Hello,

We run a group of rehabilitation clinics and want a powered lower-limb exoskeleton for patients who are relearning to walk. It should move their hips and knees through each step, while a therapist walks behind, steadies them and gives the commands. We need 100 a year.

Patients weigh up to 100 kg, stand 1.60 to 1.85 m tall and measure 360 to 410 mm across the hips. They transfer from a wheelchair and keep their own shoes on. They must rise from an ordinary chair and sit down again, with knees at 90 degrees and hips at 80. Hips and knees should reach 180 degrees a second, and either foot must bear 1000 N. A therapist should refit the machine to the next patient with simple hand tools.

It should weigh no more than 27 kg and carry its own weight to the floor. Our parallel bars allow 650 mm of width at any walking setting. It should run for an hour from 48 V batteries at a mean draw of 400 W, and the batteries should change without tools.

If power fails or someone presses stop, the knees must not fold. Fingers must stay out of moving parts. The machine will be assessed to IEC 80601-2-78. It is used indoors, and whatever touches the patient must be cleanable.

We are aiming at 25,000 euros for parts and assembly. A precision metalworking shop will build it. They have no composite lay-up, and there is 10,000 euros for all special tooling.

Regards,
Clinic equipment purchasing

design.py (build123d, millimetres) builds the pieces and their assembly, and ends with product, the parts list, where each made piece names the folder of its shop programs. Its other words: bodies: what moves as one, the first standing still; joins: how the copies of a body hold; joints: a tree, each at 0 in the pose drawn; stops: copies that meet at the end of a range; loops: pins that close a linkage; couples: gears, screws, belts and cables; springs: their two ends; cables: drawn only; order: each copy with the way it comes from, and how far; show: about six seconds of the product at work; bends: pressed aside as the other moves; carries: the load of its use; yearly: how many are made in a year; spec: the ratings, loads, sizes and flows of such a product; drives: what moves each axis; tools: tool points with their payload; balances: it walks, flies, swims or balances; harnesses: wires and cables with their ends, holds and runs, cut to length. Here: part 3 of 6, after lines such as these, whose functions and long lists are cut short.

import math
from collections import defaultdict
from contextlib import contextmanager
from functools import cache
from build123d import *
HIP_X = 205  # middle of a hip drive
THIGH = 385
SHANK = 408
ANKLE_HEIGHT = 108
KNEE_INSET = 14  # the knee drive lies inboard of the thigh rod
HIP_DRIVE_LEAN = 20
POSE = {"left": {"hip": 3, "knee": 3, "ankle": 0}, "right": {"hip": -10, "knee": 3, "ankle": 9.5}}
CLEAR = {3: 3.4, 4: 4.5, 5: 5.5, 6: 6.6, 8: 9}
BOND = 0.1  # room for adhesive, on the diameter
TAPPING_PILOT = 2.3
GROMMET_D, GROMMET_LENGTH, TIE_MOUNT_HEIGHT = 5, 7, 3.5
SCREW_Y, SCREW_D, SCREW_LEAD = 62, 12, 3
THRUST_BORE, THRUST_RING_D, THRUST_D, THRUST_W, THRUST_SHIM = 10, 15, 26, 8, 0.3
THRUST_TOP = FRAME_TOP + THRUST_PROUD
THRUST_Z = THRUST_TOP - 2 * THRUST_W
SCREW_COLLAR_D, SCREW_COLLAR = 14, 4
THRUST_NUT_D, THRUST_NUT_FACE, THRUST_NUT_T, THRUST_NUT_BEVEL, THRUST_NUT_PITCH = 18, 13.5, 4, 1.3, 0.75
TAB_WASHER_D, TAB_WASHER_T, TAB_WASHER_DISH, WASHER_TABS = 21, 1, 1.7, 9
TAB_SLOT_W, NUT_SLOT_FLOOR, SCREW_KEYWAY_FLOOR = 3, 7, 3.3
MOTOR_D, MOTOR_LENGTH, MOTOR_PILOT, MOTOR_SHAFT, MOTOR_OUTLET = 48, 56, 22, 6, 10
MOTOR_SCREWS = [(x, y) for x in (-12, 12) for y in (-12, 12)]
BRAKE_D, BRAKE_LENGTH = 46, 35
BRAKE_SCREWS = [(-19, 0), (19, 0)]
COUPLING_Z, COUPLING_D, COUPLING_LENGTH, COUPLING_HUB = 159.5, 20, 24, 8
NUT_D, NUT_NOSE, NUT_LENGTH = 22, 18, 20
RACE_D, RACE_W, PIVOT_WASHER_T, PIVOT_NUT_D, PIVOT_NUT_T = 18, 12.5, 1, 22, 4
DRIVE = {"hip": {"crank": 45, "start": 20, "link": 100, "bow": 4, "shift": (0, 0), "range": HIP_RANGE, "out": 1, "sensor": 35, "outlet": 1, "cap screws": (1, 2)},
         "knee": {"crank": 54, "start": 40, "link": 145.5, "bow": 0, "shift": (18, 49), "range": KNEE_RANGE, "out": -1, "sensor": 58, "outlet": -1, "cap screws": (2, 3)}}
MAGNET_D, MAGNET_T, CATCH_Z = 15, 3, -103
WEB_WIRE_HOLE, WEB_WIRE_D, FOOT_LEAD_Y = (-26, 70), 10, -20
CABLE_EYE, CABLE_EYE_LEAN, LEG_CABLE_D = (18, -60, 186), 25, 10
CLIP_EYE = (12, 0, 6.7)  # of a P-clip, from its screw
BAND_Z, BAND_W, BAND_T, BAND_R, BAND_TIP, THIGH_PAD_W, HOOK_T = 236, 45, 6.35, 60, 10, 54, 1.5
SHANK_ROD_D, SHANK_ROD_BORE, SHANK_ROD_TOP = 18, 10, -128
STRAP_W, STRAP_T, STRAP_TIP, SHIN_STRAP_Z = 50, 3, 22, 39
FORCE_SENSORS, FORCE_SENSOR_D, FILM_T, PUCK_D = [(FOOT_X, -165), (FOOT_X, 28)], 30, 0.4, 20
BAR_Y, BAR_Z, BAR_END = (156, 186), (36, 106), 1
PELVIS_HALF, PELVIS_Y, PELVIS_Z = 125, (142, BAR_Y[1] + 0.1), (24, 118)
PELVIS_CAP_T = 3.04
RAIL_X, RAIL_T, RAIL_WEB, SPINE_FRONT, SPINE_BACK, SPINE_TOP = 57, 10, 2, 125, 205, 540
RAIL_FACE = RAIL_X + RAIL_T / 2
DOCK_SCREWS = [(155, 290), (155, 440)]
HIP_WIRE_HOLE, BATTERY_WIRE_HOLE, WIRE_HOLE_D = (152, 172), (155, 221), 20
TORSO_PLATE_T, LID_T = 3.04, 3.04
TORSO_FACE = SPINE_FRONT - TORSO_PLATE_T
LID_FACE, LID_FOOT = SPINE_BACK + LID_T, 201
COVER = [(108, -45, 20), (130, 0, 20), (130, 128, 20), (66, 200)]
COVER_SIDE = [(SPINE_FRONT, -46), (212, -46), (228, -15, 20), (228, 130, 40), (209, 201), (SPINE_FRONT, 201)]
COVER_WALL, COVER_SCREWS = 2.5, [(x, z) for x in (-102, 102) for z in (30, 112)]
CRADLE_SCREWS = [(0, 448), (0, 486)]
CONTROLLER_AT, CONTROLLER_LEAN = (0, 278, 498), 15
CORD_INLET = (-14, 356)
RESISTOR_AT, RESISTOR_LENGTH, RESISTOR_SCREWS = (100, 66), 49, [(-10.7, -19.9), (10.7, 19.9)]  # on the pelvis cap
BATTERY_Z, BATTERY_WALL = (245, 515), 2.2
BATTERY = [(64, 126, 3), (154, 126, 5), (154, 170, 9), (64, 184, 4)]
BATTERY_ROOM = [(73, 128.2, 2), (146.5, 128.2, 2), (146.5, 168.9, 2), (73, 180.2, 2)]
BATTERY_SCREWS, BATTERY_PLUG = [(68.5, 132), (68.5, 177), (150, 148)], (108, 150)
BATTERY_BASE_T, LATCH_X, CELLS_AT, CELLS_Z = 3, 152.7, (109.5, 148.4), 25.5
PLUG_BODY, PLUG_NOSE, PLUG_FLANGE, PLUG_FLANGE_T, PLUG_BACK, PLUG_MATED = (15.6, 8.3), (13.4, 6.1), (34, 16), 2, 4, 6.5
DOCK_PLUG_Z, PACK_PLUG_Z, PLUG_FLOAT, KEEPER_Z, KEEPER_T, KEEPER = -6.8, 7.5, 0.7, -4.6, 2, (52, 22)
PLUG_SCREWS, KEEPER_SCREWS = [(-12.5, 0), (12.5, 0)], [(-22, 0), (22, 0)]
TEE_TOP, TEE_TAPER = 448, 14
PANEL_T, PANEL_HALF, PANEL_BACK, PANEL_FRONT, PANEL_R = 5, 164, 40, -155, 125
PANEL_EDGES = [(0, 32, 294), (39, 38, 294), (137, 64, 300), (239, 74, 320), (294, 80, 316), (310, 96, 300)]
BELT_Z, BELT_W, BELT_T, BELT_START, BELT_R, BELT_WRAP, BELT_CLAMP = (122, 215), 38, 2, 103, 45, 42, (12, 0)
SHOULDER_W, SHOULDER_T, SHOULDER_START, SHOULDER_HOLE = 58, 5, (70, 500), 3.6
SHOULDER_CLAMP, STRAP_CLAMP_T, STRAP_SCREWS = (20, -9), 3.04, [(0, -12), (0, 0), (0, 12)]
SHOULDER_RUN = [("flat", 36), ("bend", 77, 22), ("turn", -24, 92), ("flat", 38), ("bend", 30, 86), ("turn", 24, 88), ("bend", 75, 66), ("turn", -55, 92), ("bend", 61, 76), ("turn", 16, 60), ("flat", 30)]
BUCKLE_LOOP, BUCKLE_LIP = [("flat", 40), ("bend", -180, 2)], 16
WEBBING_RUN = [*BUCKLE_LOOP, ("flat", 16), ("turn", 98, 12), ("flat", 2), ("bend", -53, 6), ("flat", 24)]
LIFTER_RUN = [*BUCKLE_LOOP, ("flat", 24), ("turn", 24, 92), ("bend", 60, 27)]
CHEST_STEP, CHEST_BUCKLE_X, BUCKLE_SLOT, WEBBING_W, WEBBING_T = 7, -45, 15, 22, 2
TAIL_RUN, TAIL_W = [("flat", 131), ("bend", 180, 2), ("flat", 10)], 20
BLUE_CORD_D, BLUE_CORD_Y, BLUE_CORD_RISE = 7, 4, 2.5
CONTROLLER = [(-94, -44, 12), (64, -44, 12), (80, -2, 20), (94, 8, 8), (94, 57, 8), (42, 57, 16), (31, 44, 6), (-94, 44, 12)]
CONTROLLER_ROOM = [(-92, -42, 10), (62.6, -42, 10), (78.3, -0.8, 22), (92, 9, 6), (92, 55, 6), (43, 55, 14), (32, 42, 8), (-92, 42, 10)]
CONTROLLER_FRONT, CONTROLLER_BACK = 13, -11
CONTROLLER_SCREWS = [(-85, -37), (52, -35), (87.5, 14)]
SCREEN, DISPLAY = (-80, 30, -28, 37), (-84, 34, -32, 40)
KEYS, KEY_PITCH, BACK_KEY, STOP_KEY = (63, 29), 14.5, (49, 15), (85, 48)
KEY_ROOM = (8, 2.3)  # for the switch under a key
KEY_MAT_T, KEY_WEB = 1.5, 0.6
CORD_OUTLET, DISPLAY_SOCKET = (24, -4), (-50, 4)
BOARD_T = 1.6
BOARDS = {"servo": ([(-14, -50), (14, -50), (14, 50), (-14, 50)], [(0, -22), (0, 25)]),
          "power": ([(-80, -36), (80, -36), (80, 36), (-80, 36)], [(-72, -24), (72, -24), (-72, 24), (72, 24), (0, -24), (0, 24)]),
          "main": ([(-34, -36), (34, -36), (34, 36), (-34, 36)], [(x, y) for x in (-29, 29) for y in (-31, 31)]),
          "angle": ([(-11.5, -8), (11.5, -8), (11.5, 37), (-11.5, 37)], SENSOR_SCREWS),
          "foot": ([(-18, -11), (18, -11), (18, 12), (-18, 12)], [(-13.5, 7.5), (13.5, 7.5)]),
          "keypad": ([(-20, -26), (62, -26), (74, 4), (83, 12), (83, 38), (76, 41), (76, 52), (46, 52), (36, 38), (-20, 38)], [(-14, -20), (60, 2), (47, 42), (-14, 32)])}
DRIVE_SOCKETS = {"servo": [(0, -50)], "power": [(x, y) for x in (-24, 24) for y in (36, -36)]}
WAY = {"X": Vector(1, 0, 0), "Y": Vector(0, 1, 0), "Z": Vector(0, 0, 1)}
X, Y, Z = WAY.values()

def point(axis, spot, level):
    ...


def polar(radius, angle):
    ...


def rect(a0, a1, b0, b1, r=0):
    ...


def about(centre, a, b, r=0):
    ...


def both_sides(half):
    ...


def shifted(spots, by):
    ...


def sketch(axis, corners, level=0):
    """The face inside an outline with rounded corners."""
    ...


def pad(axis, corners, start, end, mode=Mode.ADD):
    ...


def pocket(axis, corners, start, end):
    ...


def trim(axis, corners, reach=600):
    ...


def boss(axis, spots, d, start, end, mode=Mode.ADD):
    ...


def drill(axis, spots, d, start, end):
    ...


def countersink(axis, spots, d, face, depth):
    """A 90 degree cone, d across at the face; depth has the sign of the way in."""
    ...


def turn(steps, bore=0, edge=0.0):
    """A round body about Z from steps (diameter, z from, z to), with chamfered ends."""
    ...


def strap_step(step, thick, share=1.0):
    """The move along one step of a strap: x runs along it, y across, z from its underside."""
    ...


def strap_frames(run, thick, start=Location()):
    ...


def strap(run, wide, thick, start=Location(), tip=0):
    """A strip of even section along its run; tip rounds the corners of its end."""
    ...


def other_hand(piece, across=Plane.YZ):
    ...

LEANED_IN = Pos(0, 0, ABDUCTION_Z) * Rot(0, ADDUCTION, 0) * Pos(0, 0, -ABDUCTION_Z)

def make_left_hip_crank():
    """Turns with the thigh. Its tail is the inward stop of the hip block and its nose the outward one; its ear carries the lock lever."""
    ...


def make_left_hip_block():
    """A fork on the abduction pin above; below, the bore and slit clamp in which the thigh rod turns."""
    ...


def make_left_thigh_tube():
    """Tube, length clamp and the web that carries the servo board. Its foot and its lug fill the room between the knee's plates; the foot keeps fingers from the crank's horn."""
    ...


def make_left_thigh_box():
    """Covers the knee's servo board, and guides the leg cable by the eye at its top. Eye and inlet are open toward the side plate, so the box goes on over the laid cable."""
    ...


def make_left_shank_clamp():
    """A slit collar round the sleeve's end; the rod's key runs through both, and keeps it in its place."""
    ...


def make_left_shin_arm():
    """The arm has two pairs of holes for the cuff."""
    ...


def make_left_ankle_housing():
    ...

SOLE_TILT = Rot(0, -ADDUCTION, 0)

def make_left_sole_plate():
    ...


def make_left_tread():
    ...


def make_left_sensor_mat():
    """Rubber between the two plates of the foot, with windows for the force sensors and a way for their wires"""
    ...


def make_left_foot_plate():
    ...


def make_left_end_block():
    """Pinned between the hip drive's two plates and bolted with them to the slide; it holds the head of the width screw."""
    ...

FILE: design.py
def make_pelvis_cover():
    seat_y = PELVIS_Y[1] + PELVIS_CAP_T
    with BuildPart() as part:
        pad("Y", both_sides(COVER), SPINE_FRONT, 240)
        trim("X", COVER_SIDE)
        with BuildPart(mode=Mode.SUBTRACT):
            pad("Y", both_sides([(106.5, -42.5, 18), (127.5, 0.5, 18), (127.5, 127, 18), (64.9, 197.5)]), SPINE_FRONT, 240)
            trim("X", shifted(COVER_SIDE, (-COVER_WALL - 0.2, 0)))
        boss("Y", COVER_SCREWS, 13, seat_y, 226)
        drill("Y", COVER_SCREWS, CLEAR[4], seat_y, 230)
        drill("Y", COVER_SCREWS, 8.5, seat_y + 3, 230)
        pocket("X", rect(100, BAR_Y[1] + 1, BAR_Z[0] - 1, BAR_Z[1] + 1, 1), -140, 140)  # hip slides
        pocket("Z", rect(-RAIL_FACE - 0.3, RAIL_FACE + 0.3, 100, SPINE_BACK + 0.3), 180, 210)  # spine
        pocket("X", rect(100, 176, -14, 26, 12), -140, 140)  # leg cables
        pocket("X", rect(100, HIP_WIRE_HOLE[0] + 14, HIP_WIRE_HOLE[1] - 16, HIP_WIRE_HOLE[1] + 14, 12), -140, 140)  # hip motors' cables
    return part.part


def battery_tee(play, flare=0):
    """Section of the rail on which a battery slides down; flare widens it further to both sides."""
    y, neck, head = DOCK_SCREWS[0][0], 7 + play + flare, 11 + play + flare
    return [(RAIL_FACE, y - neck), (66.5 - play, y - neck), (66.5 - play, y - head), (69.5 + play, y - head), (69.5 + play, y + head), (66.5 - play, y + head), (66.5 - play, y + neck), (RAIL_FACE, y + neck)]


@cache
def make_left_battery_case():
    z0, z1 = BATTERY_Z
    with BuildPart() as part:
        pad("Z", BATTERY, z0 + BATTERY_BASE_T, z1)
        fillet(part.faces().sort_by(Axis.Z)[-1].edges(), 2.5)
        pocket("Z", BATTERY_ROOM, z0, z1 - BATTERY_WALL)
        for low, high in ((z0 + 32, 380), (420, z1 - BATTERY_WALL)):
            pocket("Z", [(140, 128.2), (151.8, 128.2, 3), (151.8, 168, 7), (140, 169.7)], low, high)
        pocket("Z", battery_tee(0.3), z0, TEE_TOP + TEE_TAPER + 2)
        pocket("Y", [(156, 384), (148.5, 390), (148.5, 410), (156, 416)], 146, 190)  # finger grip
        pocket("Y", rect(LATCH_X, 155, z0 + 17.6, z0 + 27), 138, 158)  # catch of the latch
        drill("Z", BATTERY_SCREWS, TAPPING_PILOT, z0, z0 + 14)
    return part.part


def plug_outline(size, play=0.0, centre=(0, 0)):
    return about(centre, size[0] + 2 * play, size[1] + 2 * play, 1.5 + play)


@cache
def make_left_battery_base():
    z = BATTERY_Z[0]
    with BuildPart() as part:
        pad("Z", BATTERY, z, z + BATTERY_BASE_T)
        pad("Z", plug_outline(PLUG_FLANGE, 2.3, BATTERY_PLUG), z, z + PACK_PLUG_Z + PLUG_FLANGE_T + 2.5)
        boss("Z", shifted(PLUG_SCREWS, BATTERY_PLUG), 7, z, z + PACK_PLUG_Z + 10)
        for x in (78, 141):
            pad("Z", about((x, 148), 3, 34), z, z + CELLS_Z)  # the cells stand on these ribs
        pocket("Z", plug_outline(PLUG_FLANGE, 0.2, BATTERY_PLUG), z, z + PACK_PLUG_Z + PLUG_FLANGE_T)  # plugging presses the flange on to this seat
        pocket("Z", plug_outline(PLUG_BODY, 0.3, BATTERY_PLUG), z, z + 20)
        drill("Z", shifted(PLUG_SCREWS, BATTERY_PLUG), TAPPING_PILOT, z, z + 20)
        pocket("Z", battery_tee(0.3), z, z + 10)
        loft([sketch("Z", battery_tee(1.5, 1.5), z), sketch("Z", battery_tee(0.3), z + BATTERY_BASE_T)], ruled=True, mode=Mode.SUBTRACT)
        pocket("Z", rect(LATCH_X, 155, 138, 158), z, z + 10)  # way of the latch
        drill("Z", BATTERY_SCREWS, 3.2, z, z + BATTERY_BASE_T)
    return part.part


@cache
def make_left_battery_dock():
    """Shelf, guide rail and spring latch of a battery. The shelf bears the pack; the connector's flange floats on a seat in it, by more than the rail's play"""
    z = BATTERY_Z[0]
    with BuildPart() as part:
        pad("Z", [(RAIL_FACE, 126), (154, 126, 5), (154, 170, 9), (RAIL_FACE, 184)], z - 42, z)
        trim("Y", [(RAIL_FACE, z - 42), (125, z - 42, 10), (156, z - 20), (156, z), (RAIL_FACE, z)])
        pocket("Y", [(RAIL_FACE, z - 39), (124, z - 39, 8), (144, z - 24), (144, z - 5), (RAIL_FACE, z - 5)], 129, 168)
        pad("Z", battery_tee(0), z, TEE_TOP)
        loft([sketch("Z", battery_tee(0), TEE_TOP), sketch("Z", battery_tee(-1, -3), TEE_TOP + TEE_TAPER)], ruled=True)
        pad("Y", [(153, z - 18), (157.8, z - 18, 2), (157.8, z + 23, 6), (168.5, z + 36, 1), (166, z + 38, 1), (155.5, z + 25.5, 6), (LATCH_X, z + 20), (LATCH_X, z + 18),
                  (154.6, z + 18), (154.6, z - 10), (153, z - 10)], 140, 156)
        pad("Z", plug_outline(KEEPER, 2.5, BATTERY_PLUG), z + DOCK_PLUG_Z - 3, z)
        boss("Z", shifted(KEEPER_SCREWS, BATTERY_PLUG), 7, z + KEEPER_Z - 8, z)
        pocket("Z", plug_outline(KEEPER, 0.3, BATTERY_PLUG), z + KEEPER_Z, z)
        pocket("Z", plug_outline(PLUG_FLANGE, PLUG_FLOAT, BATTERY_PLUG), z + DOCK_PLUG_Z, z)
        pocket("Z", plug_outline(PLUG_BODY, PLUG_FLOAT, BATTERY_PLUG), z - 15, z)
        drill("Z", shifted(KEEPER_SCREWS, BATTERY_PLUG), TAPPING_PILOT, z - 15, z)
        drill("Z", BATTERY_SCREWS, 6.5, z - 3, z)
        drill("X", DOCK_SCREWS, CLEAR[4], RAIL_FACE, 70)
        drill("X", DOCK_SCREWS, 8.5, RAIL_FACE + 3, 70)
    return part.part


def make_connector_keeper():
    """Keeps the dock's connector down as the pack is pulled, and leaves it free to float"""
    with BuildPart() as part:
        pad("Z", plug_outline(KEEPER), 0, KEEPER_T)
        pocket("Z", plug_outline(PLUG_BODY, PLUG_FLOAT), 0, KEEPER_T)
        drill("Z", KEEPER_SCREWS, 3.2, 0, KEEPER_T)
    return part.part


# ======== Controller ========

CONTROLLER_PLACE = Pos(CONTROLLER_AT) * Rot(CONTROLLER_LEAN, 0, 0) * Plane((0, 0, 0), x_dir=-X, z_dir=Y).location
CRADLE_PAD, CRADLE_COLLAR = (0, -14), 7
CRADLE_REST, CRADLE_REST_T = [(-72, -20, 6), (-18, -33, 20), (26, -33, 20), (91, 42, 8), (76, 54, 8), (22, 5, 20), (-18, 5, 20), (-72, -2, 6)], 10
KEY_SPOTS = [KEYS, *[(KEYS[0] + a, KEYS[1] + b) for a, b in (polar(KEY_PITCH, 90 * k) for k in range(4))], BACK_KEY]


def key_outlines(play):
    """The six-sided confirm key, four arrow keys and the round back key."""
    arrow = [(8.8 - play, -7 - play, 1), (20 + play, -7 - play, 6.5), (20 + play, 7 + play, 6.5), (8.8 - play, 7 + play, 1)]
    turned = [[(*tuple(Vector(a, b).rotate(Axis.Z, 90 * k))[:2], r) for a, b, r in arrow] for k in range(4)]
    return [shifted(o, KEYS) for o in ([(*polar(7 + play, 30 + 60 * k), 1) for k in range(6)], *turned)] + [about(BACK_KEY, 10 + 2 * play, 10 + 2 * play, 5 + play)]


def make_controller_front():
    top = CONTROLLER_FRONT
    with BuildPart() as part:
        pad("Z", CONTROLLER, 0, top)
        fillet(part.faces().sort_by(Axis.Z)[-1].edges(), 3)
        pocket("Z", CONTROLLER_ROOM, 0, top - 2)
        pocket("Z", rect(*SCREEN, 2), 0, top)
        boss("Z", [KEYS], 49, top - 3.5, top - 1)
        countersink("Z", [KEYS], 48, top, -1.5)
        for outline in key_outlines(0.3):
            pocket("Z", outline, 0, top)
        drill("Z", [STOP_KEY], 8.2, 0, top)
        drill("Z", [STOP_KEY], 13, 0, top - 2)
        boss("Z", CONTROLLER_SCREWS, 7, 0, top - 1.5)
        drill("Z", CONTROLLER_SCREWS, TAPPING_PILOT, 0, 9)
    return part.part


def make_controller_back():
    floor, posts = CONTROLLER_BACK, BOARDS["keypad"][1]
    with BuildPart() as part:
        pad("Z", CONTROLLER, floor, 0)
        fillet(part.faces().sort_by(Axis.Z)[0].edges(), 3)
        pocket("Z", CONTROLLER_ROOM, floor + 2, 0)
        pad("Z", about(CRADLE_PAD, 26, 26, 5), floor - CRADLE_COLLAR, floor + 7.5)
        pocket("Z", about(CRADLE_PAD, 20.5, 20.5, 3), floor - CRADLE_COLLAR, floor + 3)
        drill("Z", [CRADLE_PAD], MAGNET_D + BOND, floor, floor + 6)
        boss("Z", CONTROLLER_SCREWS, 8.6, floor + 1, 0)
        drill("Z", CONTROLLER_SCREWS, 3.2, floor, 0)
        drill("Z", CONTROLLER_SCREWS, 6, floor, -2.5)
        boss("Z", posts, 6.5, floor + 1, -0.6)
        drill("Z", posts, TAPPING_PILOT, floor + 1.5, 0)
        drill("X", [CORD_OUTLET], 6, 88, 96)
    return part.part


def key_rooms():
    """Hollows under the keys, which leave each hanging over its switch on a thin web"""
    with BuildPart() as part:
        for outline in key_outlines(1.6):
            pad("Z", outline, 0, KEY_MAT_T - KEY_WEB)
        boss("Z", [KEYS], 24, 0, KEY_MAT_T - KEY_WEB)
        boss("Z", KEY_SPOTS, KEY_ROOM[0], 0, KEY_ROOM[1])
    return part.part


def make_keypad():
    with BuildPart() as part:
        pad("Z", [(42, 8, 6), (84, 8, 16), (84, 50, 16), (54, 50, 3), (52, 37.5, 2), (42, 37, 2)], 0, KEY_MAT_T)
        for outline in key_outlines(0):
            pad("Z", outline, 0, CONTROLLER_FRONT)
        add(key_rooms(), mode=Mode.SUBTRACT)
    return part.part


def make_cradle():
    """A post on the lid. Its two arms lie behind the screen, the keys and the stop button and take the push on them; its magnet keeps the controller on the square peg."""
    face = CONTROLLER_PLACE * Pos(*CRADLE_PAD, CONTROLLER_BACK - CRADLE_COLLAR)
    with BuildPart() as part:
        pad("Y", rect(-16, 16, CRADLE_SCREWS[0][1] - 10, CRADLE_SCREWS[1][1] + 10, 8), LID_FACE, LID_FACE + 10)
        extrude(CONTROLLER_PLACE * sketch("Z", CRADLE_REST, CONTROLLER_BACK), CRADLE_REST_T, dir=-Plane(face).z_dir)
        extrude(face * sketch("Z", about((0, 0), 27, 27, 5.5)), CRADLE_COLLAR, dir=Plane(face).z_dir, mode=Mode.SUBTRACT)
        extrude(face * sketch("Z", about((0, 0), 24, 24, 6)), 70, dir=-Plane(face).z_dir)
        extrude(face * sketch("Z", about((0, 0), 20, 20, 3)), CRADLE_COLLAR + 3, dir=Plane(face).z_dir)
        split(bisect_by=Plane((0, LID_FACE, 0), z_dir=Y))
        with Locations(face * Pos(0, 0, CRADLE_COLLAR + 1.5)):
            Cylinder((MAGNET_D + BOND) / 2, MAGNET_T, mode=Mode.SUBTRACT)
        drill("Y", CRADLE_SCREWS, TAPPING_PILOT, LID_FACE, LID_FACE + 8.5)
    return part.part


# ======== Harness ========

PANEL_RUN = [("flat", PANEL_BACK - PANEL_FRONT - PANEL_R), ("bend", -90, PANEL_R), ("flat", 2 * (PANEL_HALF - PANEL_R)), ("bend", -90, PANEL_R), ("flat", PANEL_BACK - PANEL_FRONT - PANEL_R)]
PANEL_START = Plane((-PANEL_HALF, PANEL_BACK, 0), x_dir=-Y, z_dir=-X).location
BELT_RUN = [("flat", PANEL_HALF + PANEL_T + HOOK_T - BELT_R - BELT_START), ("bend", -90, BELT_R), ("flat", TORSO_FACE - BELT_T - BELT_R - PANEL_FRONT - PANEL_R),
            ("bend", -BELT_WRAP, PANEL_R + PANEL_T + HOOK_T), ("flat", 10)]
BELT_HOOK_RUN = [("flat", 60), ("bend", -BELT_WRAP, PANEL_R + PANEL_T), ("flat", 4)]


def flat_length(step, thick):
    """The length of a step along the middle of the cloth."""
    return step[1] if step[0] == "flat" else math.radians(abs(step[1])) * (step[2] + thick / 2 * (step[0] == "bend"))


def panel_edges(s):
    """Lower and upper edge of the belly panel at s from its middle."""
    for (s0, *a), (s1, *b) in zip(PANEL_EDGES, PANEL_EDGES[1:]):
        if abs(s) <= s1:
            return [p + (q - p) * (abs(s) - s0) / (s1 - s0) for p, q in zip(a, b)]


def make_belly_panel():
    s = -sum(flat_length(step, PANEL_T) for step in PANEL_RUN) / 2
    with BuildPart() as part:
        for step, frame in zip(PANEL_RUN, strap_frames(PANEL_RUN, PANEL_T, PANEL_START)):
            length = flat_length(step, PANEL_T)
            marks = [0, *sorted({k * e[0] - s for e in PANEL_EDGES for k in (-1, 1) if 2 < k * e[0] - s < length - 2}), length]
            for a, b in zip(marks, marks[1:]):
                stations = [a, b] if step[0] == "flat" else [a + (b - a) * k / 5 for k in range(6)]
                loft([frame * strap_step(step, PANEL_T, at / length) * sketch("X", rect(*panel_edges(s + at), 0, PANEL_T)) for at in stations])
            s += length
    return part.part


def make_strap_clamp():
    """Grips the end of a strap on the torso plate"""
    with BuildPart() as part:
        pad("Z", about((0, 0), 12, BELT_W, 3), 0, STRAP_CLAMP_T)
        drill("Z", STRAP_SCREWS, CLEAR[3], 0, STRAP_CLAMP_T)
    return part.part


def make_belly_strap():
    with BuildPart() as part:
        strap(BELT_RUN, BELT_W, BELT_T)
        drill("Z", shifted(STRAP_SCREWS, BELT_CLAMP), CLEAR[3], 0, BELT_T)
    return part.part


def make_belt_hook_tape():
    """Sewn under a belly strap, it takes the panel's loop face over 160, and is peeled off by the D-ring; half that lap on both sides fits a waist 160 larger round."""
    with BuildPart() as part:
        strap(BELT_HOOK_RUN, BELT_W, HOOK_T)
    return part.part


@cache
def make_left_shoulder_strap():
    with BuildPart() as part:
        strap(SHOULDER_RUN, SHOULDER_W, SHOULDER_T, tip=STRAP_TIP)
        drill("Z", shifted(STRAP_SCREWS, SHOULDER_CLAMP), SHOULDER_HOLE, 0, SHOULDER_T)
    return part.part


def make_right_shoulder_strap():
    return other_hand(make_left_shoulder_strap(), Plane.XZ)


@cache
def make_left_side_strap():
    with BuildPart() as part:
        strap(WEBBING_RUN, WEBBING_W, WEBBING_T)
    return part.part


def make_right_side_strap():
    return other_hand(make_left_side_strap(), Plane.XZ)


@cache
def make_left_lifter_strap():
    """Sewn on at the root of a shoulder strap; drawn through its buckle, it takes the strap up over the shoulder."""
    with BuildPart() as part:
        strap(LIFTER_RUN, WEBBING_W, WEBBING_T)
    return part.part


def make_right_lifter_strap():
    return other_hand(make_left_lifter_strap(), Plane.XZ)


SHOULDER_FRAMES = strap_frames(SHOULDER_RUN, SHOULDER_T, Plane((SHOULDER_START[0], TORSO_FACE, SHOULDER_START[1]), x_dir=Z, z_dir=-Y).location)
CHEST_FRAME = SHOULDER_FRAMES[CHEST_STEP] * strap_step(SHOULDER_RUN[CHEST_STEP], SHOULDER_T, 0.3)
CHEST = CHEST_FRAME.position


def chest_strap(start, end):
    with BuildPart() as part:
        pad("Z", rect(start, end, -WEBBING_W / 2, WEBBING_W / 2, 2), 0, WEBBING_T)
    return part.part


def make_long_chest_strap():
    return chest_strap(CHEST_BUCKLE_X + BUCKLE_SLOT, round(CHEST.X))


def make_short_chest_strap():
    return chest_strap(-round(CHEST.X), CHEST_BUCKLE_X - BUCKLE_SLOT)


def make_strap_tail():
    with BuildPart() as part:
        strap(TAIL_RUN, TAIL_W, WEBBING_T)
    return part.part


# ======== The right side's own pieces ========

def make_right_hip_crank():
    return other_hand(make_left_hip_crank())


def make_right_hip_block():
    return other_hand(make_left_hip_block())


def make_right_thigh_tube():
    return other_hand(make_left_thigh_tube())


def make_right_thigh_box():
    return other_hand(make_left_thigh_box())


def make_right_shank_clamp():
    return other_hand(make_left_shank_clamp())


def make_right_shin_arm():
    return other_hand(make_left_shin_arm())


def make_right_ankle_housing():
    return other_hand(make_left_ankle_housing())


def make_right_sole_plate():
    return other_hand(make_left_sole_plate())


def make_right_tread():
    return other_hand(make_left_tread())


def make_right_sensor_mat():
    return other_hand(make_left_sensor_mat())


def make_right_foot_plate():
    return other_hand(make_left_foot_plate())


def make_right_end_block():
    return other_hand(make_left_end_block())


def make_right_battery_case():
    return other_hand(make_left_battery_case())


def make_right_battery_base():
    return other_hand(make_left_battery_base())


def make_right_battery_dock():
    return other_hand(make_left_battery_dock())


# ======== Boards ========

def board(name):
    outline, holes = BOARDS[name]
    with BuildPart() as part:
        pad("Z", outline, 0, BOARD_T)
        drill("Z", holes, 3.2, 0, BOARD_T)
        for x, y in DRIVE_SOCKETS.get(name, ()):
            drill("Z", [(x + a, y - math.copysign(6.6, y)) for a in (-6.3, 6.3)], 3, 0, BOARD_T)  # pegs of a Mini-Fit Jr. socket
    return part.part


def make_servo_board():
    return board("servo")


def make_power_board():
    return board("power")


def make_main_board():
    return board("main")


def make_angle_board():
    return board("angle")


def make_foot_board():
    return board("foot")


def make_keypad_board():
    return board("keypad")


# ======== Bought parts ========

def socket(across, top, depth):
    pocket("Z", [polar(across / math.sqrt(3), 60 * k) for k in range(6)], top - depth, top)


def make_cap_screw(d, length):
    head, key = {3: (5.5, 2.5), 4: (7, 3), 5: (8.5, 4), 6: (10, 5), 8: (13, 6)}[d]
    with BuildPart() as part:
        turn([(d, -length, 0), (head, 0, d)], edge=0.1 * d)
        socket(key, d, 0.55 * d)
    return part.part


def make_button_screw(d, length):
    with BuildPart() as part:
        revolve(sketch("Y", [(0, -length), (0.38 * d, -length), (d / 2, 0.12 * d - length), (d / 2, 0), (0.95 * d, 0), (0.95 * d, 0.1 * d), (0.75 * d, 0.38 * d, 0.6 * d), (0.42 * d, 0.55 * d), (0, 0.55 * d)]), Axis.Z)
        socket({3: 2, 4: 2.5, 5: 3, 6: 4}[d], 0.55 * d, 0.35 * d)
    return part.part


def make_countersunk_screw(d, length):
    with BuildPart() as part:
        revolve(sketch("Y", [(0, -length), (0.4 * d, -length), (d / 2, 0.1 * d - length), (d / 2, -0.62 * d), (1.12 * d, 0), (0, 0)]), Axis.Z)
        socket({3: 2, 5: 3}[d], 0, 0.37 * d)
    return part.part


def make_set_screw(d, length):
    with BuildPart() as part:
        turn([(d, -length, 0)], edge=0.1 * d)
        socket(d / 2, 0, d / 2)
    return part.part


def make_tapping_screw():
    with BuildPart() as part:
        revolve(sketch("Y", [(0, -9.5), (0.3, -9.5), (1.45, -7.2), (1.45, 0), (2.75, 0), (2.75, 1.4), (1.8, 2.4), (0, 2.4)]), Axis.Z)
        for a, b in ((3, 0.7), (0.7, 3)):
            pocket("Z", about((0, 0), a, b), 1.1, 2.4)
    return part.part


def make_nut(d, across, high):
    with BuildPart() as part:
        pad("Z", [polar(across / math.sqrt(3), 60 * k) for k in range(6)], 0, high)
        drill("Z", [(0, 0)], d, 0, high)
    return part.part


def make_locknut(d, across, high, top):
    with BuildPart() as part:
        add(make_nut(d, across, high))
        revolve(sketch("Y", [(d / 2, high), (0.47 * across, high), (0.4 * across, top), (d / 2, top)]), Axis.Z)
    return part.part


def make_ring(bore, d, length, edge=0.0):
    """A bush, spacer, washer, inner ring, dowel or magnet. A wrapped bush comes 0.05 to 0.1 over its seat, and is drawn as fitted"""
    with BuildPart() as part:
        turn([(d, 0, length)], bore, edge)
    return part.part


def make_outer_ring(inner, d, wide):
    """A bearing's outer ring with its balls and recessed seals."""
    with BuildPart() as part:
        turn([(d, 0, wide)], inner + 0.2, 0.3)
        for z in (0, wide - 0.3):
            drill("Z", [(0, 0)], d - 4.5, z, z + 0.3)
    return part.part


def make_standoff(length, stud):
    with BuildPart() as part:
        pad("Z", [polar(5 / math.sqrt(3), 60 * k) for k in range(6)], 0, length)
        boss("Z", [(0, 0)], 3, -stud, 0)
        drill("Z", [(0, 0)], 3, max(length - 10, 0.7), length)
    return part.part


SCREW_THREAD = (THRUST_TOP + TAB_WASHER_T + THRUST_NUT_T, THRUST_TOP - 0.5)

def make_ball_screw():
    collar, end = THRUST_Z - SCREW_COLLAR, SCREW_THREAD[0]
    with BuildPart() as part:
        turn([(SCREW_D, -12, collar), (SCREW_COLLAR_D, collar, THRUST_Z), (THRUST_BORE, THRUST_Z, end), (MOTOR_SHAFT, end, COUPLING_Z + 9)], edge=0.5)
        pocket("Z", rect(SCREW_KEYWAY_FLOOR, THRUST_BORE, -TAB_SLOT_W / 2, TAB_SLOT_W / 2), *SCREW_THREAD)
    return part.part


def make_thrust_tab_washer():
    """Its inner tab lies in the screw's keyway, and one outer tab is bent up into a slot of the nut."""
    half, thick = TAB_SLOT_W / 2 - 0.1, TAB_WASHER_T
    key, face, bend, rim = SCREW_KEYWAY_FLOOR + 0.2, THRUST_NUT_FACE / 2, NUT_SLOT_FLOOR + 0.1, TAB_WASHER_D / 2
    with BuildPart() as part:
        turn([(THRUST_NUT_FACE, 0, thick)], THRUST_BORE + 0.1)
        tab = sketch("Y", [(face - 1, 0), (face, 0), (rim, TAB_WASHER_DISH), (rim, TAB_WASHER_DISH + thick), (face, thick), (face - 1, thick)])
        extrude([Rot(0, 0, 360 * k / WASHER_TABS) * tab for k in range(1, WASHER_TABS)], half, both=True)
        pad("Y", [(key, 0), (bend + thick, 0, thick), (bend + thick, rim - face), (bend, rim - face), (bend, thick), (key, thick)], -half, half)
    return part.part


def make_thrust_locknut():
    bore, rim = THRUST_BORE / 2, THRUST_NUT_D / 2
    with BuildPart() as part:
        revolve(sketch("Y", [(bore, 0), (THRUST_NUT_FACE / 2, 0), (rim, THRUST_NUT_BEVEL), (rim, THRUST_NUT_T), (bore, THRUST_NUT_T)]), Axis.Z)
        with PolarLocations(NUT_SLOT_FLOOR, 4):
            Box(rim, TAB_SLOT_W, THRUST_NUT_T, align=(Align.MIN, Align.CENTER, Align.MIN), mode=Mode.SUBTRACT)
    return part.part


def make_ball_nut():
    with BuildPart() as part:
        turn([(NUT_D, -NUT_LENGTH, 0), (NUT_NOSE, 0, 10)], SCREW_D + 0.1, 0.5)
    return part.part


def make_coupling():
    """Two clamp hubs, whose jaws stay in mesh even without their spider; the jaws aren't drawn"""
    upper = COUPLING_LENGTH - COUPLING_HUB
    with BuildPart() as part:
        turn([(COUPLING_D, 0, COUPLING_HUB), (COUPLING_D - 1, COUPLING_HUB, upper), (COUPLING_D, upper, COUPLING_LENGTH)], MOTOR_SHAFT, 0.5)
        for z in (0, upper):
            pocket("Z", rect(-0.5, 0.5, 0, COUPLING_D), z, z + COUPLING_HUB)
    return part.part


def make_motor_stator():
    with BuildPart() as part:
        turn([(MOTOR_PILOT - 0.04, -2, 0), (MOTOR_D, 0, 45), (MOTOR_D - 2, 45, 46), (MOTOR_D, 46, MOTOR_LENGTH)], MOTOR_SHAFT + 0.1, 0.5)
        drill("Z", [(0, 0)], 25, 8, 46)
        drill("Z", MOTOR_SCREWS, 4, 0, 8)
        drill("Z", BRAKE_SCREWS, 3, MOTOR_LENGTH - 7, MOTOR_LENGTH)
        boss("Y", [(0, MOTOR_OUTLET)], 11, 20, MOTOR_D / 2 + 1)
    return part.part


def make_motor_rotor(tail):
    with BuildPart() as part:
        turn([(MOTOR_SHAFT, -14, 8.1), (24, 8.1, 45.9), (MOTOR_SHAFT, 45.9, MOTOR_LENGTH + tail)], edge=0.4)
    return part.part


def make_brake_body():
    with BuildPart() as part:
        turn([(BRAKE_D, 0, BRAKE_LENGTH)], 9, 0.6)
        drill("Z", [(0, 0)], 33, 3, 9)
        drill("Z", BRAKE_SCREWS, CLEAR[3], 0, BRAKE_LENGTH)
        pad("Z", rect(-3, 3, 20, 29.5), 12, 18)
    return part.part


def make_cable_ring():
    """An open eye: the braided cable is pressed in through its gap."""
    with BuildPart() as part:
        with Locations(Plane.XZ * Pos(0, 12)):
            Torus(9.5, 1.5)
        pocket("X", about((0, 12), 6, LEG_CABLE_D - 2), -12, 0)
        turn([(4, -5.5, 0), (7, 0, 2.6)])
    return part.part


def make_cable_clip():
    """A cushioned P-clip; the cable runs along y."""
    with BuildPart() as part:
        pad("Z", rect(-6, 12, -6, 6, 2), 0, 1.5)
        boss("Y", [CLIP_EYE[::2]], LEG_CABLE_D + 3, -6, 6)
        drill("Y", [CLIP_EYE[::2]], LEG_CABLE_D - 0.2, -6, 6)
        drill("Z", [(0, 0)], CLEAR[3], 0, 2)
    return part.part


def make_grommet():
    with BuildPart() as part:
        turn([(GROMMET_D + 0.2, -GROMMET_LENGTH, 0), (GROMMET_D + 2, 0, 1)], 3)
    return part.part


def make_plate_grommet():
    with BuildPart() as part:
        turn([(WEB_WIRE_D + 0.2, -GROMMET_LENGTH, 0), (WEB_WIRE_D + 3, 0, 1)], 3)
    return part.part


def make_rail_grommet():
    with BuildPart() as part:
        turn([(WIRE_HOLE_D + 0.4, -RAIL_T, 0), (WIRE_HOLE_D + 4, 0, 2)], 7.5)
    return part.part


def make_pivot_nut():
    with BuildPart() as part:
        turn([(PIVOT_NUT_D, 0, PIVOT_NUT_T)], 12, 0.3)
        with PolarLocations(PIVOT_NUT_D / 2, 4):
            Box(4, 3, 3 * PIVOT_NUT_T, mode=Mode.SUBTRACT)
    return part.part


def make_force_sensor():
    """A film, with the potted joint of its leads at the rim."""
    with BuildPart() as part:
        boss("Z", [(0, 0)], FORCE_SENSOR_D, 0, FILM_T)
        pad("Z", rect(-3, 3, FORCE_SENSOR_D / 2 - 3, FORCE_SENSOR_D / 2), 0, 2)
    return part.part


def make_brake_resistor():
    half = RESISTOR_LENGTH / 2
    with BuildPart() as part:
        pad("Z", [(-7, 0), (7, 0), (7, 16, 4), (-7, 16, 4)], -half, half)
        for spot in RESISTOR_SCREWS:
            pad("Y", about(spot, 8, 9), 0, 2)
        drill("Y", RESISTOR_SCREWS, 3.2, 0, 2)
    return part.part


def make_tie_mount():
    """The cable runs along y, over the bridge."""
    with BuildPart() as part:
        pad("Z", about((0, 0), 13, 13, 1.5), 0, 1)
        pad("Z", about((0, 0), 4, 8), 1, TIE_MOUNT_HEIGHT)
        pocket("X", rect(-2, 2, 1, TIE_MOUNT_HEIGHT - 1), -2, 2)
    return part.part


def make_cord_plug():
    with BuildPart() as part:
        turn([(SHANK_ROD_BORE + 0.4, -8, 0), (14, 0, 3)])
    return part.part


def make_cell_block():
    """26 cells of size 18650 between two holders."""
    with BuildPart() as part:
        boss("X", [(y, 9.3 + 18.6 * k) for y in (-9.3, 9.3) for k in range(13)], 18.3, -32.5, 32.5)
        for x0, x1 in ((-35, -28), (28, 35)):
            pad("X", rect(-19.5, 19.5, 0, 242, 3), x0, x1)
    return part.part


def plug_flange():
    pad("Z", plug_outline(PLUG_FLANGE), 0, PLUG_FLANGE_T)
    drill("Z", PLUG_SCREWS, 3.2, 0, PLUG_FLANGE_T)


def make_battery_connector():
    """The dock's half: its two pins stand in a shroud with a lead-in, and aren't drawn"""
    top = PLUG_MATED + 0.5 - DOCK_PLUG_Z
    with BuildPart() as part:
        plug_flange()
        pad("Z", plug_outline(PLUG_BODY), -PLUG_BACK, top)
        pocket("Z", plug_outline(PLUG_NOSE, 0.05), top - PLUG_MATED - 0.5, top)
        chamfer(part.faces().sort_by(Axis.Z)[-1].inner_wires()[0].edges(), 0.5)
    return part.part


def make_pack_connector():
    """The battery's half, with the live sockets inside its nose."""
    with BuildPart() as part:
        plug_flange()
        pad("Z", plug_outline(PLUG_BODY), 0, PLUG_FLANGE_T + PLUG_BACK)
        pad("Z", plug_outline(PLUG_NOSE), 0.5 - PACK_PLUG_Z, 0)
        chamfer(part.faces().sort_by(Axis.Z)[0].edges(), 1)
    return part.part


def make_display():
    with BuildPart() as part:
        pad("Z", rect(*DISPLAY, 1), -3.5, 0)
    return part.part


def make_panel_button(d, cap):
    with BuildPart() as part:
        turn([(d, -10, 0), (cap, 0, 4)])
        fillet(part.faces().sort_by(Axis.Z)[-1].edges(), 2)
    return part.part


def make_buckle(long, wide, high):
    with BuildPart() as part:
        pad("Z", about((0, 0), long, wide, 4), 0, high)
        chamfer(part.faces().sort_by(Axis.Z)[-1].edges(), 1.2)
        for x in (-0.33 * long, 0.33 * long):
            pocket("Z", about((x, 0), 3.5, wide - 7, 1), 0, high)
        pocket("Z", about((0, 0), 1, wide), high - 1.5, high)
    return part.part


def make_ladder_buckle(long):
    """The webbing goes round its bar, and the lip nips the tail. A side-release buckle has the same end; its two halves are drawn as one"""
    bar, half = BUCKLE_LOOP[1][2], WEBBING_W / 2 + 0.3
    tail = 2 * (WEBBING_T + bar)
    with BuildPart() as part:
        add(Pos(BUCKLE_LIP - long / 2, 0, 0) * make_buckle(long, 28, tail + 1.5))
        pocket("Z", rect(-6, BUCKLE_LIP, -half, half), 0, tail)
        pocket("Z", rect(-6, 8, -half, half), 0, 2 * tail)
        boss("Y", [(0, WEBBING_T + bar)], 2 * bar, -half, half)
    return part.part


def make_ratchet_buckle():
    """It stands astride its strap."""
    with BuildPart() as part:
        add(make_buckle(38, 28, 11))
        for y in (-12.7, 12.7):
            pad("Z", about((0, y), 16, 2.6), -STRAP_T, 0)
    return part.part


def make_chest_slider():
    """Its two jaws lie over the cord of a shoulder strap."""
    with BuildPart() as part:
        for side in (-1, 1):
            boss("X", [(0, BLUE_CORD_RISE)], BLUE_CORD_D + 4, side * 7, side * 13)
        pad("Z", rect(-14, 14, -20, -4, 2), WEBBING_T, WEBBING_T + 3)
        drill("X", [(0, BLUE_CORD_RISE)], BLUE_CORD_D, -14, 14)
        pocket("Z", about((0, -13), WEBBING_W, 3.5, 1), 0, 8)
        pocket("Z", about((0, 0), 30, 14), -4, WEBBING_T)
    return part.part


def make_d_ring():
    with BuildPart() as part:
        pad("Z", [(0, -21, 4), (30, -21, 20), (30, 21, 20), (0, 21, 4)], 0, 4)
        pocket("Z", [(4, -17, 1.5), (26, -17, 16), (26, 17, 16), (4, 17, 1.5)], 0, 4)
        fillet(part.edges().group_by(Axis.Z)[-1], 1.4)
    return part.part


CORD_BARB = 2
CORD_START = CONTROLLER_PLACE * Plane((94, *CORD_OUTLET), z_dir=X).location
CORD_END = Plane((CORD_INLET[0], LID_FACE, CORD_INLET[1]), z_dir=Y).location


def make_coiled_cord():
    """Hangs from the controller to the lid, with a barbed strain relief at each end; its turns are drawn as rings"""
    a, b = (CORD_START * Pos(0, 0, 10)).position, (CORD_END * Pos(0, 0, 10)).position
    path = Edge.make_spline([a, a + Vector(-26, 4, -30), a + Vector(-12, 16, -130), Vector(-80, 295, 305), Vector(-25, 290, 325), b + Vector(-3, 30, -5), b], [-X, -Y])
    turns = int(path.length / 6)
    with BuildPart() as part:
        rings = [Wire.make_circle(r, Plane(path.location_at((k + at) / turns, frame_method=FrameMethod.CORRECTED))) for k in range(turns) for at, r in ((0, 4), (0.3, 7.5), (0.7, 7.5))]
        add(Solid.make_loft([*rings, Wire.make_circle(4, Plane(path.location_at(1, frame_method=FrameMethod.CORRECTED)))], ruled=True))
        for place, d, wall in ((CORD_START, 6, 2), (CORD_END, 10, LID_T)):
            with Locations(place):
                Cylinder(6, 10.5, align=(Align.CENTER, Align.CENTER, Align.MIN))
                Cylinder(d / 2, wall, align=(Align.CENTER, Align.CENTER, Align.MAX))
            with Locations(place * Pos(0, 0, -wall)):
                Cone(d / 2 - 0.2, d / 2 + 0.7, CORD_BARB, align=(Align.CENTER, Align.CENTER, Align.MAX))
    return part.part


# ======== Where each copy lies, what it moves with, and when it goes in ========

PLACES, BODIES = defaultdict(list), {"torso": []}
JOINS, JOINTS, STOPS, LOOPS, COUPLES, SPRINGS, DRIVES, GROUPS, HARNESSES, CORDS, BENDS, STEPS = [], [], [], [], [], [], [], [], [], [], [], [[]]


def facing(at, way):
    return Plane(at, z_dir=way).location


class Side:
    """One side of the robot. Places are given as on the left, and mirrored for the right; on the floor the robot faces -x."""

    def __init__(self, name):
        self.name, self.sign = name, 1 if name == "left" else -1

    def on_floor(self, v):
        return [round(c, 7) for c in (v.Y, -self.sign * v.X, v.Z)]

    def at(self, frame, *spot):
        return self.on_floor((frame * Pos(*spot)).position if spot else frame.position)

    def way(self, frame, direction):
        return self.on_floor((frame * Pos(Vector(direction).normalized())).position - frame.position)

    def body(self, name):
        return name if name == "torso" else f"{self.name} {name}"

    def put(self, piece, body, frame, spots=Location(), way=None, travel=30, even="y", along=False, **step):
        """Copies at spots in a frame, in one step (along: in the step before). way: where they come from in the frame, else their own +z.
        even: the axis across which the piece is its own mirror image; "* name" is a left or a right piece."""
        if piece.startswith("*"):
            piece, even = self.name.title() + piece[1:], "y" if piece.endswith(("strap", "band")) else "x"
        names, places = [], [frame * s for s in (spots if isinstance(spots, list) else [spots])]
        for place in places:
            x_dir, z_dir = (Vector(self.way(place, WAY[axis.upper()])) * (self.sign if even == axis else 1) for axis in "xz")
            PLACES[piece].append(Plane(self.at(place), x_dir=x_dir, z_dir=z_dir).location)
            names.append(f"{piece}-{len(PLACES[piece])}")
        BODIES.setdefault(self.body(body), []).extend(names)
        if along:
            STEPS[-1][-1]["put"] += names
        elif "path" in step:
            STEPS[-1].append({"put": list(names), "path": [[c * Vector(move).length for c in self.way(frame, move)] for move in step["path"]]})
        else:
            STEPS[-1].append({"put": list(names), **(step or {"from": self.way(frame, way) if way else self.way(places[0], Z), "travel": travel})})
        return names if isinstance(spots, list) else names[0]

    def fix(self, piece, body, frame, axis, spots, face, out, **more):
        """Screws, pins and rings on a face; out is the sign of the way they come from."""
        return self.put(piece, body, frame, [facing(point(axis, s, face), WAY[axis] * out) for s in spots], **{"travel": 50, **more})

    @contextmanager
    def group(self, name, frame, way=Z, travel=60, path=None):
        """What is built aside, and then goes in as one."""
        STEPS.append([])
        yield
        GROUPS.append({"group": f"{self.name} {name}", "steps": STEPS.pop()})
        moves = {"path": [[c * Vector(m).length for c in self.way(frame, m)] for m in path]} if path else {"from": self.way(frame, way), "travel": travel}
        STEPS[-1].append({"put": [f"@{self.name} {name}"], **moves})

    def joint(self, name, kind, on, moves, frame, axis, limits=None, stops=(), **more):
        axis = [c * (self.sign if kind == "hinge" else 1) for c in self.way(frame, axis)]
        JOINTS.append({"name": self.body(name), "type": kind, "on": self.body(on), "moves": self.body(moves), "at": self.at(frame), "axis": axis, **({"range": list(limits)} if limits else {}), **more})
        STOPS.extend({"joint": self.body(name), "at": at, "between": list(pair)} for at, pair in zip(limits or (), stops) if pair)


def join(how, names, other):
    JOINS.extend([name, other, how] for name in ([names] if isinstance(names, str) else names))


def fit_tie_mount(side, copy, body, frame, spot, out, along, bundle):
    """Sticks a mount on a copy, and gives the hold of a bundle that is tied to it."""
    place = frame * Plane(spot, x_dir=Vector(along).cross(out), z_dir=out).location
    mount = side.put("Tie mount", body, place, travel=15, even="x")
    join("glue", mount, copy)
    return {"tie": mount, "at": side.at(place, 0, 0, TIE_MOUNT_HEIGHT + bundle / 2), "along": side.way(place, Y)}


def fit_grommet(side, copy, body, frame, spot, out):
    """Presses a grommet into a copy, and gives the hold of the lead that it grips."""
    place = frame * facing(spot, out)
    ring = side.put("Grommet", body, place, travel=12)
    join("press", ring, copy)
    return {"by": ring, "at": side.at(place, 0, 0, -2), "along": side.way(place, Z)}


def from_pose(limits, pose):
    return [limit - pose for limit in limits]


def leg_frames(pose, hip_z):
    """Frames of a leg's links, as on the left."""
    f = {"hip": Pos(HIP_X, 0, hip_z)}
    f["hip drive"] = f["hip"] * Rot(-HIP_DRIVE_LEAN, 0, 0)
    f["crank"] = f["hip"] * Rot(-pose["hip"], 0, 0)
    f["block"] = f["crank"] * LEANED_IN
    f["thigh"] = f["block"] * Pos(0, 0, -THIGH)
    f["knee drive"] = f["thigh"] * Pos(-KNEE_INSET, 0, 0) * Rot(0, 0, 180)
    f["shank"] = f["thigh"] * Pos(-KNEE_INSET, 0, 0) * Rot(pose["knee"], 0, 0)
    f["rocker"] = f["shank"] * Pos(0, 0, -SHANK)
    f["foot"] = f["rocker"] * Rot(-pose["ankle"], 0, 0)
    f["sole"] = f["foot"] * SOLE_TILT
    return f


HIP_Z = -(leg_frames(POSE["left"], 0)["sole"] * Pos(0, 0, -ANKLE_HEIGHT)).position.Z
TORSO = Pos(0, 0, HIP_Z)
LEFT, RIGHT = SIDES = Side("left"), Side("right")


LOCKED = ("abduction", "thigh rotation")  # while the robot walks
SEATED = 80  # hip and knee in the chair, where a leg is set to length and swung out for getting in
RAISED = 45  # hip and knee with the foot off the floor


def bent(side, angle, but=None):
    return {side.body(joint): angle - POSE[side.name][joint] for joint in DRIVE} | {side.body(name): 0 for name in LOCKED if name != but}


def linkage(joint, flexion):
    """Crank pin (y, z), height of the carriage and lean of the links at an angle of the joint."""
    drive = DRIVE[joint]
    y, z = polar(drive["crank"], drive["start"] - flexion)
    across = SCREW_Y + drive["shift"][0] - y
    return (y, z), z + math.sqrt(drive["link"] ** 2 - across ** 2), math.degrees(math.asin(across / drive["link"]))
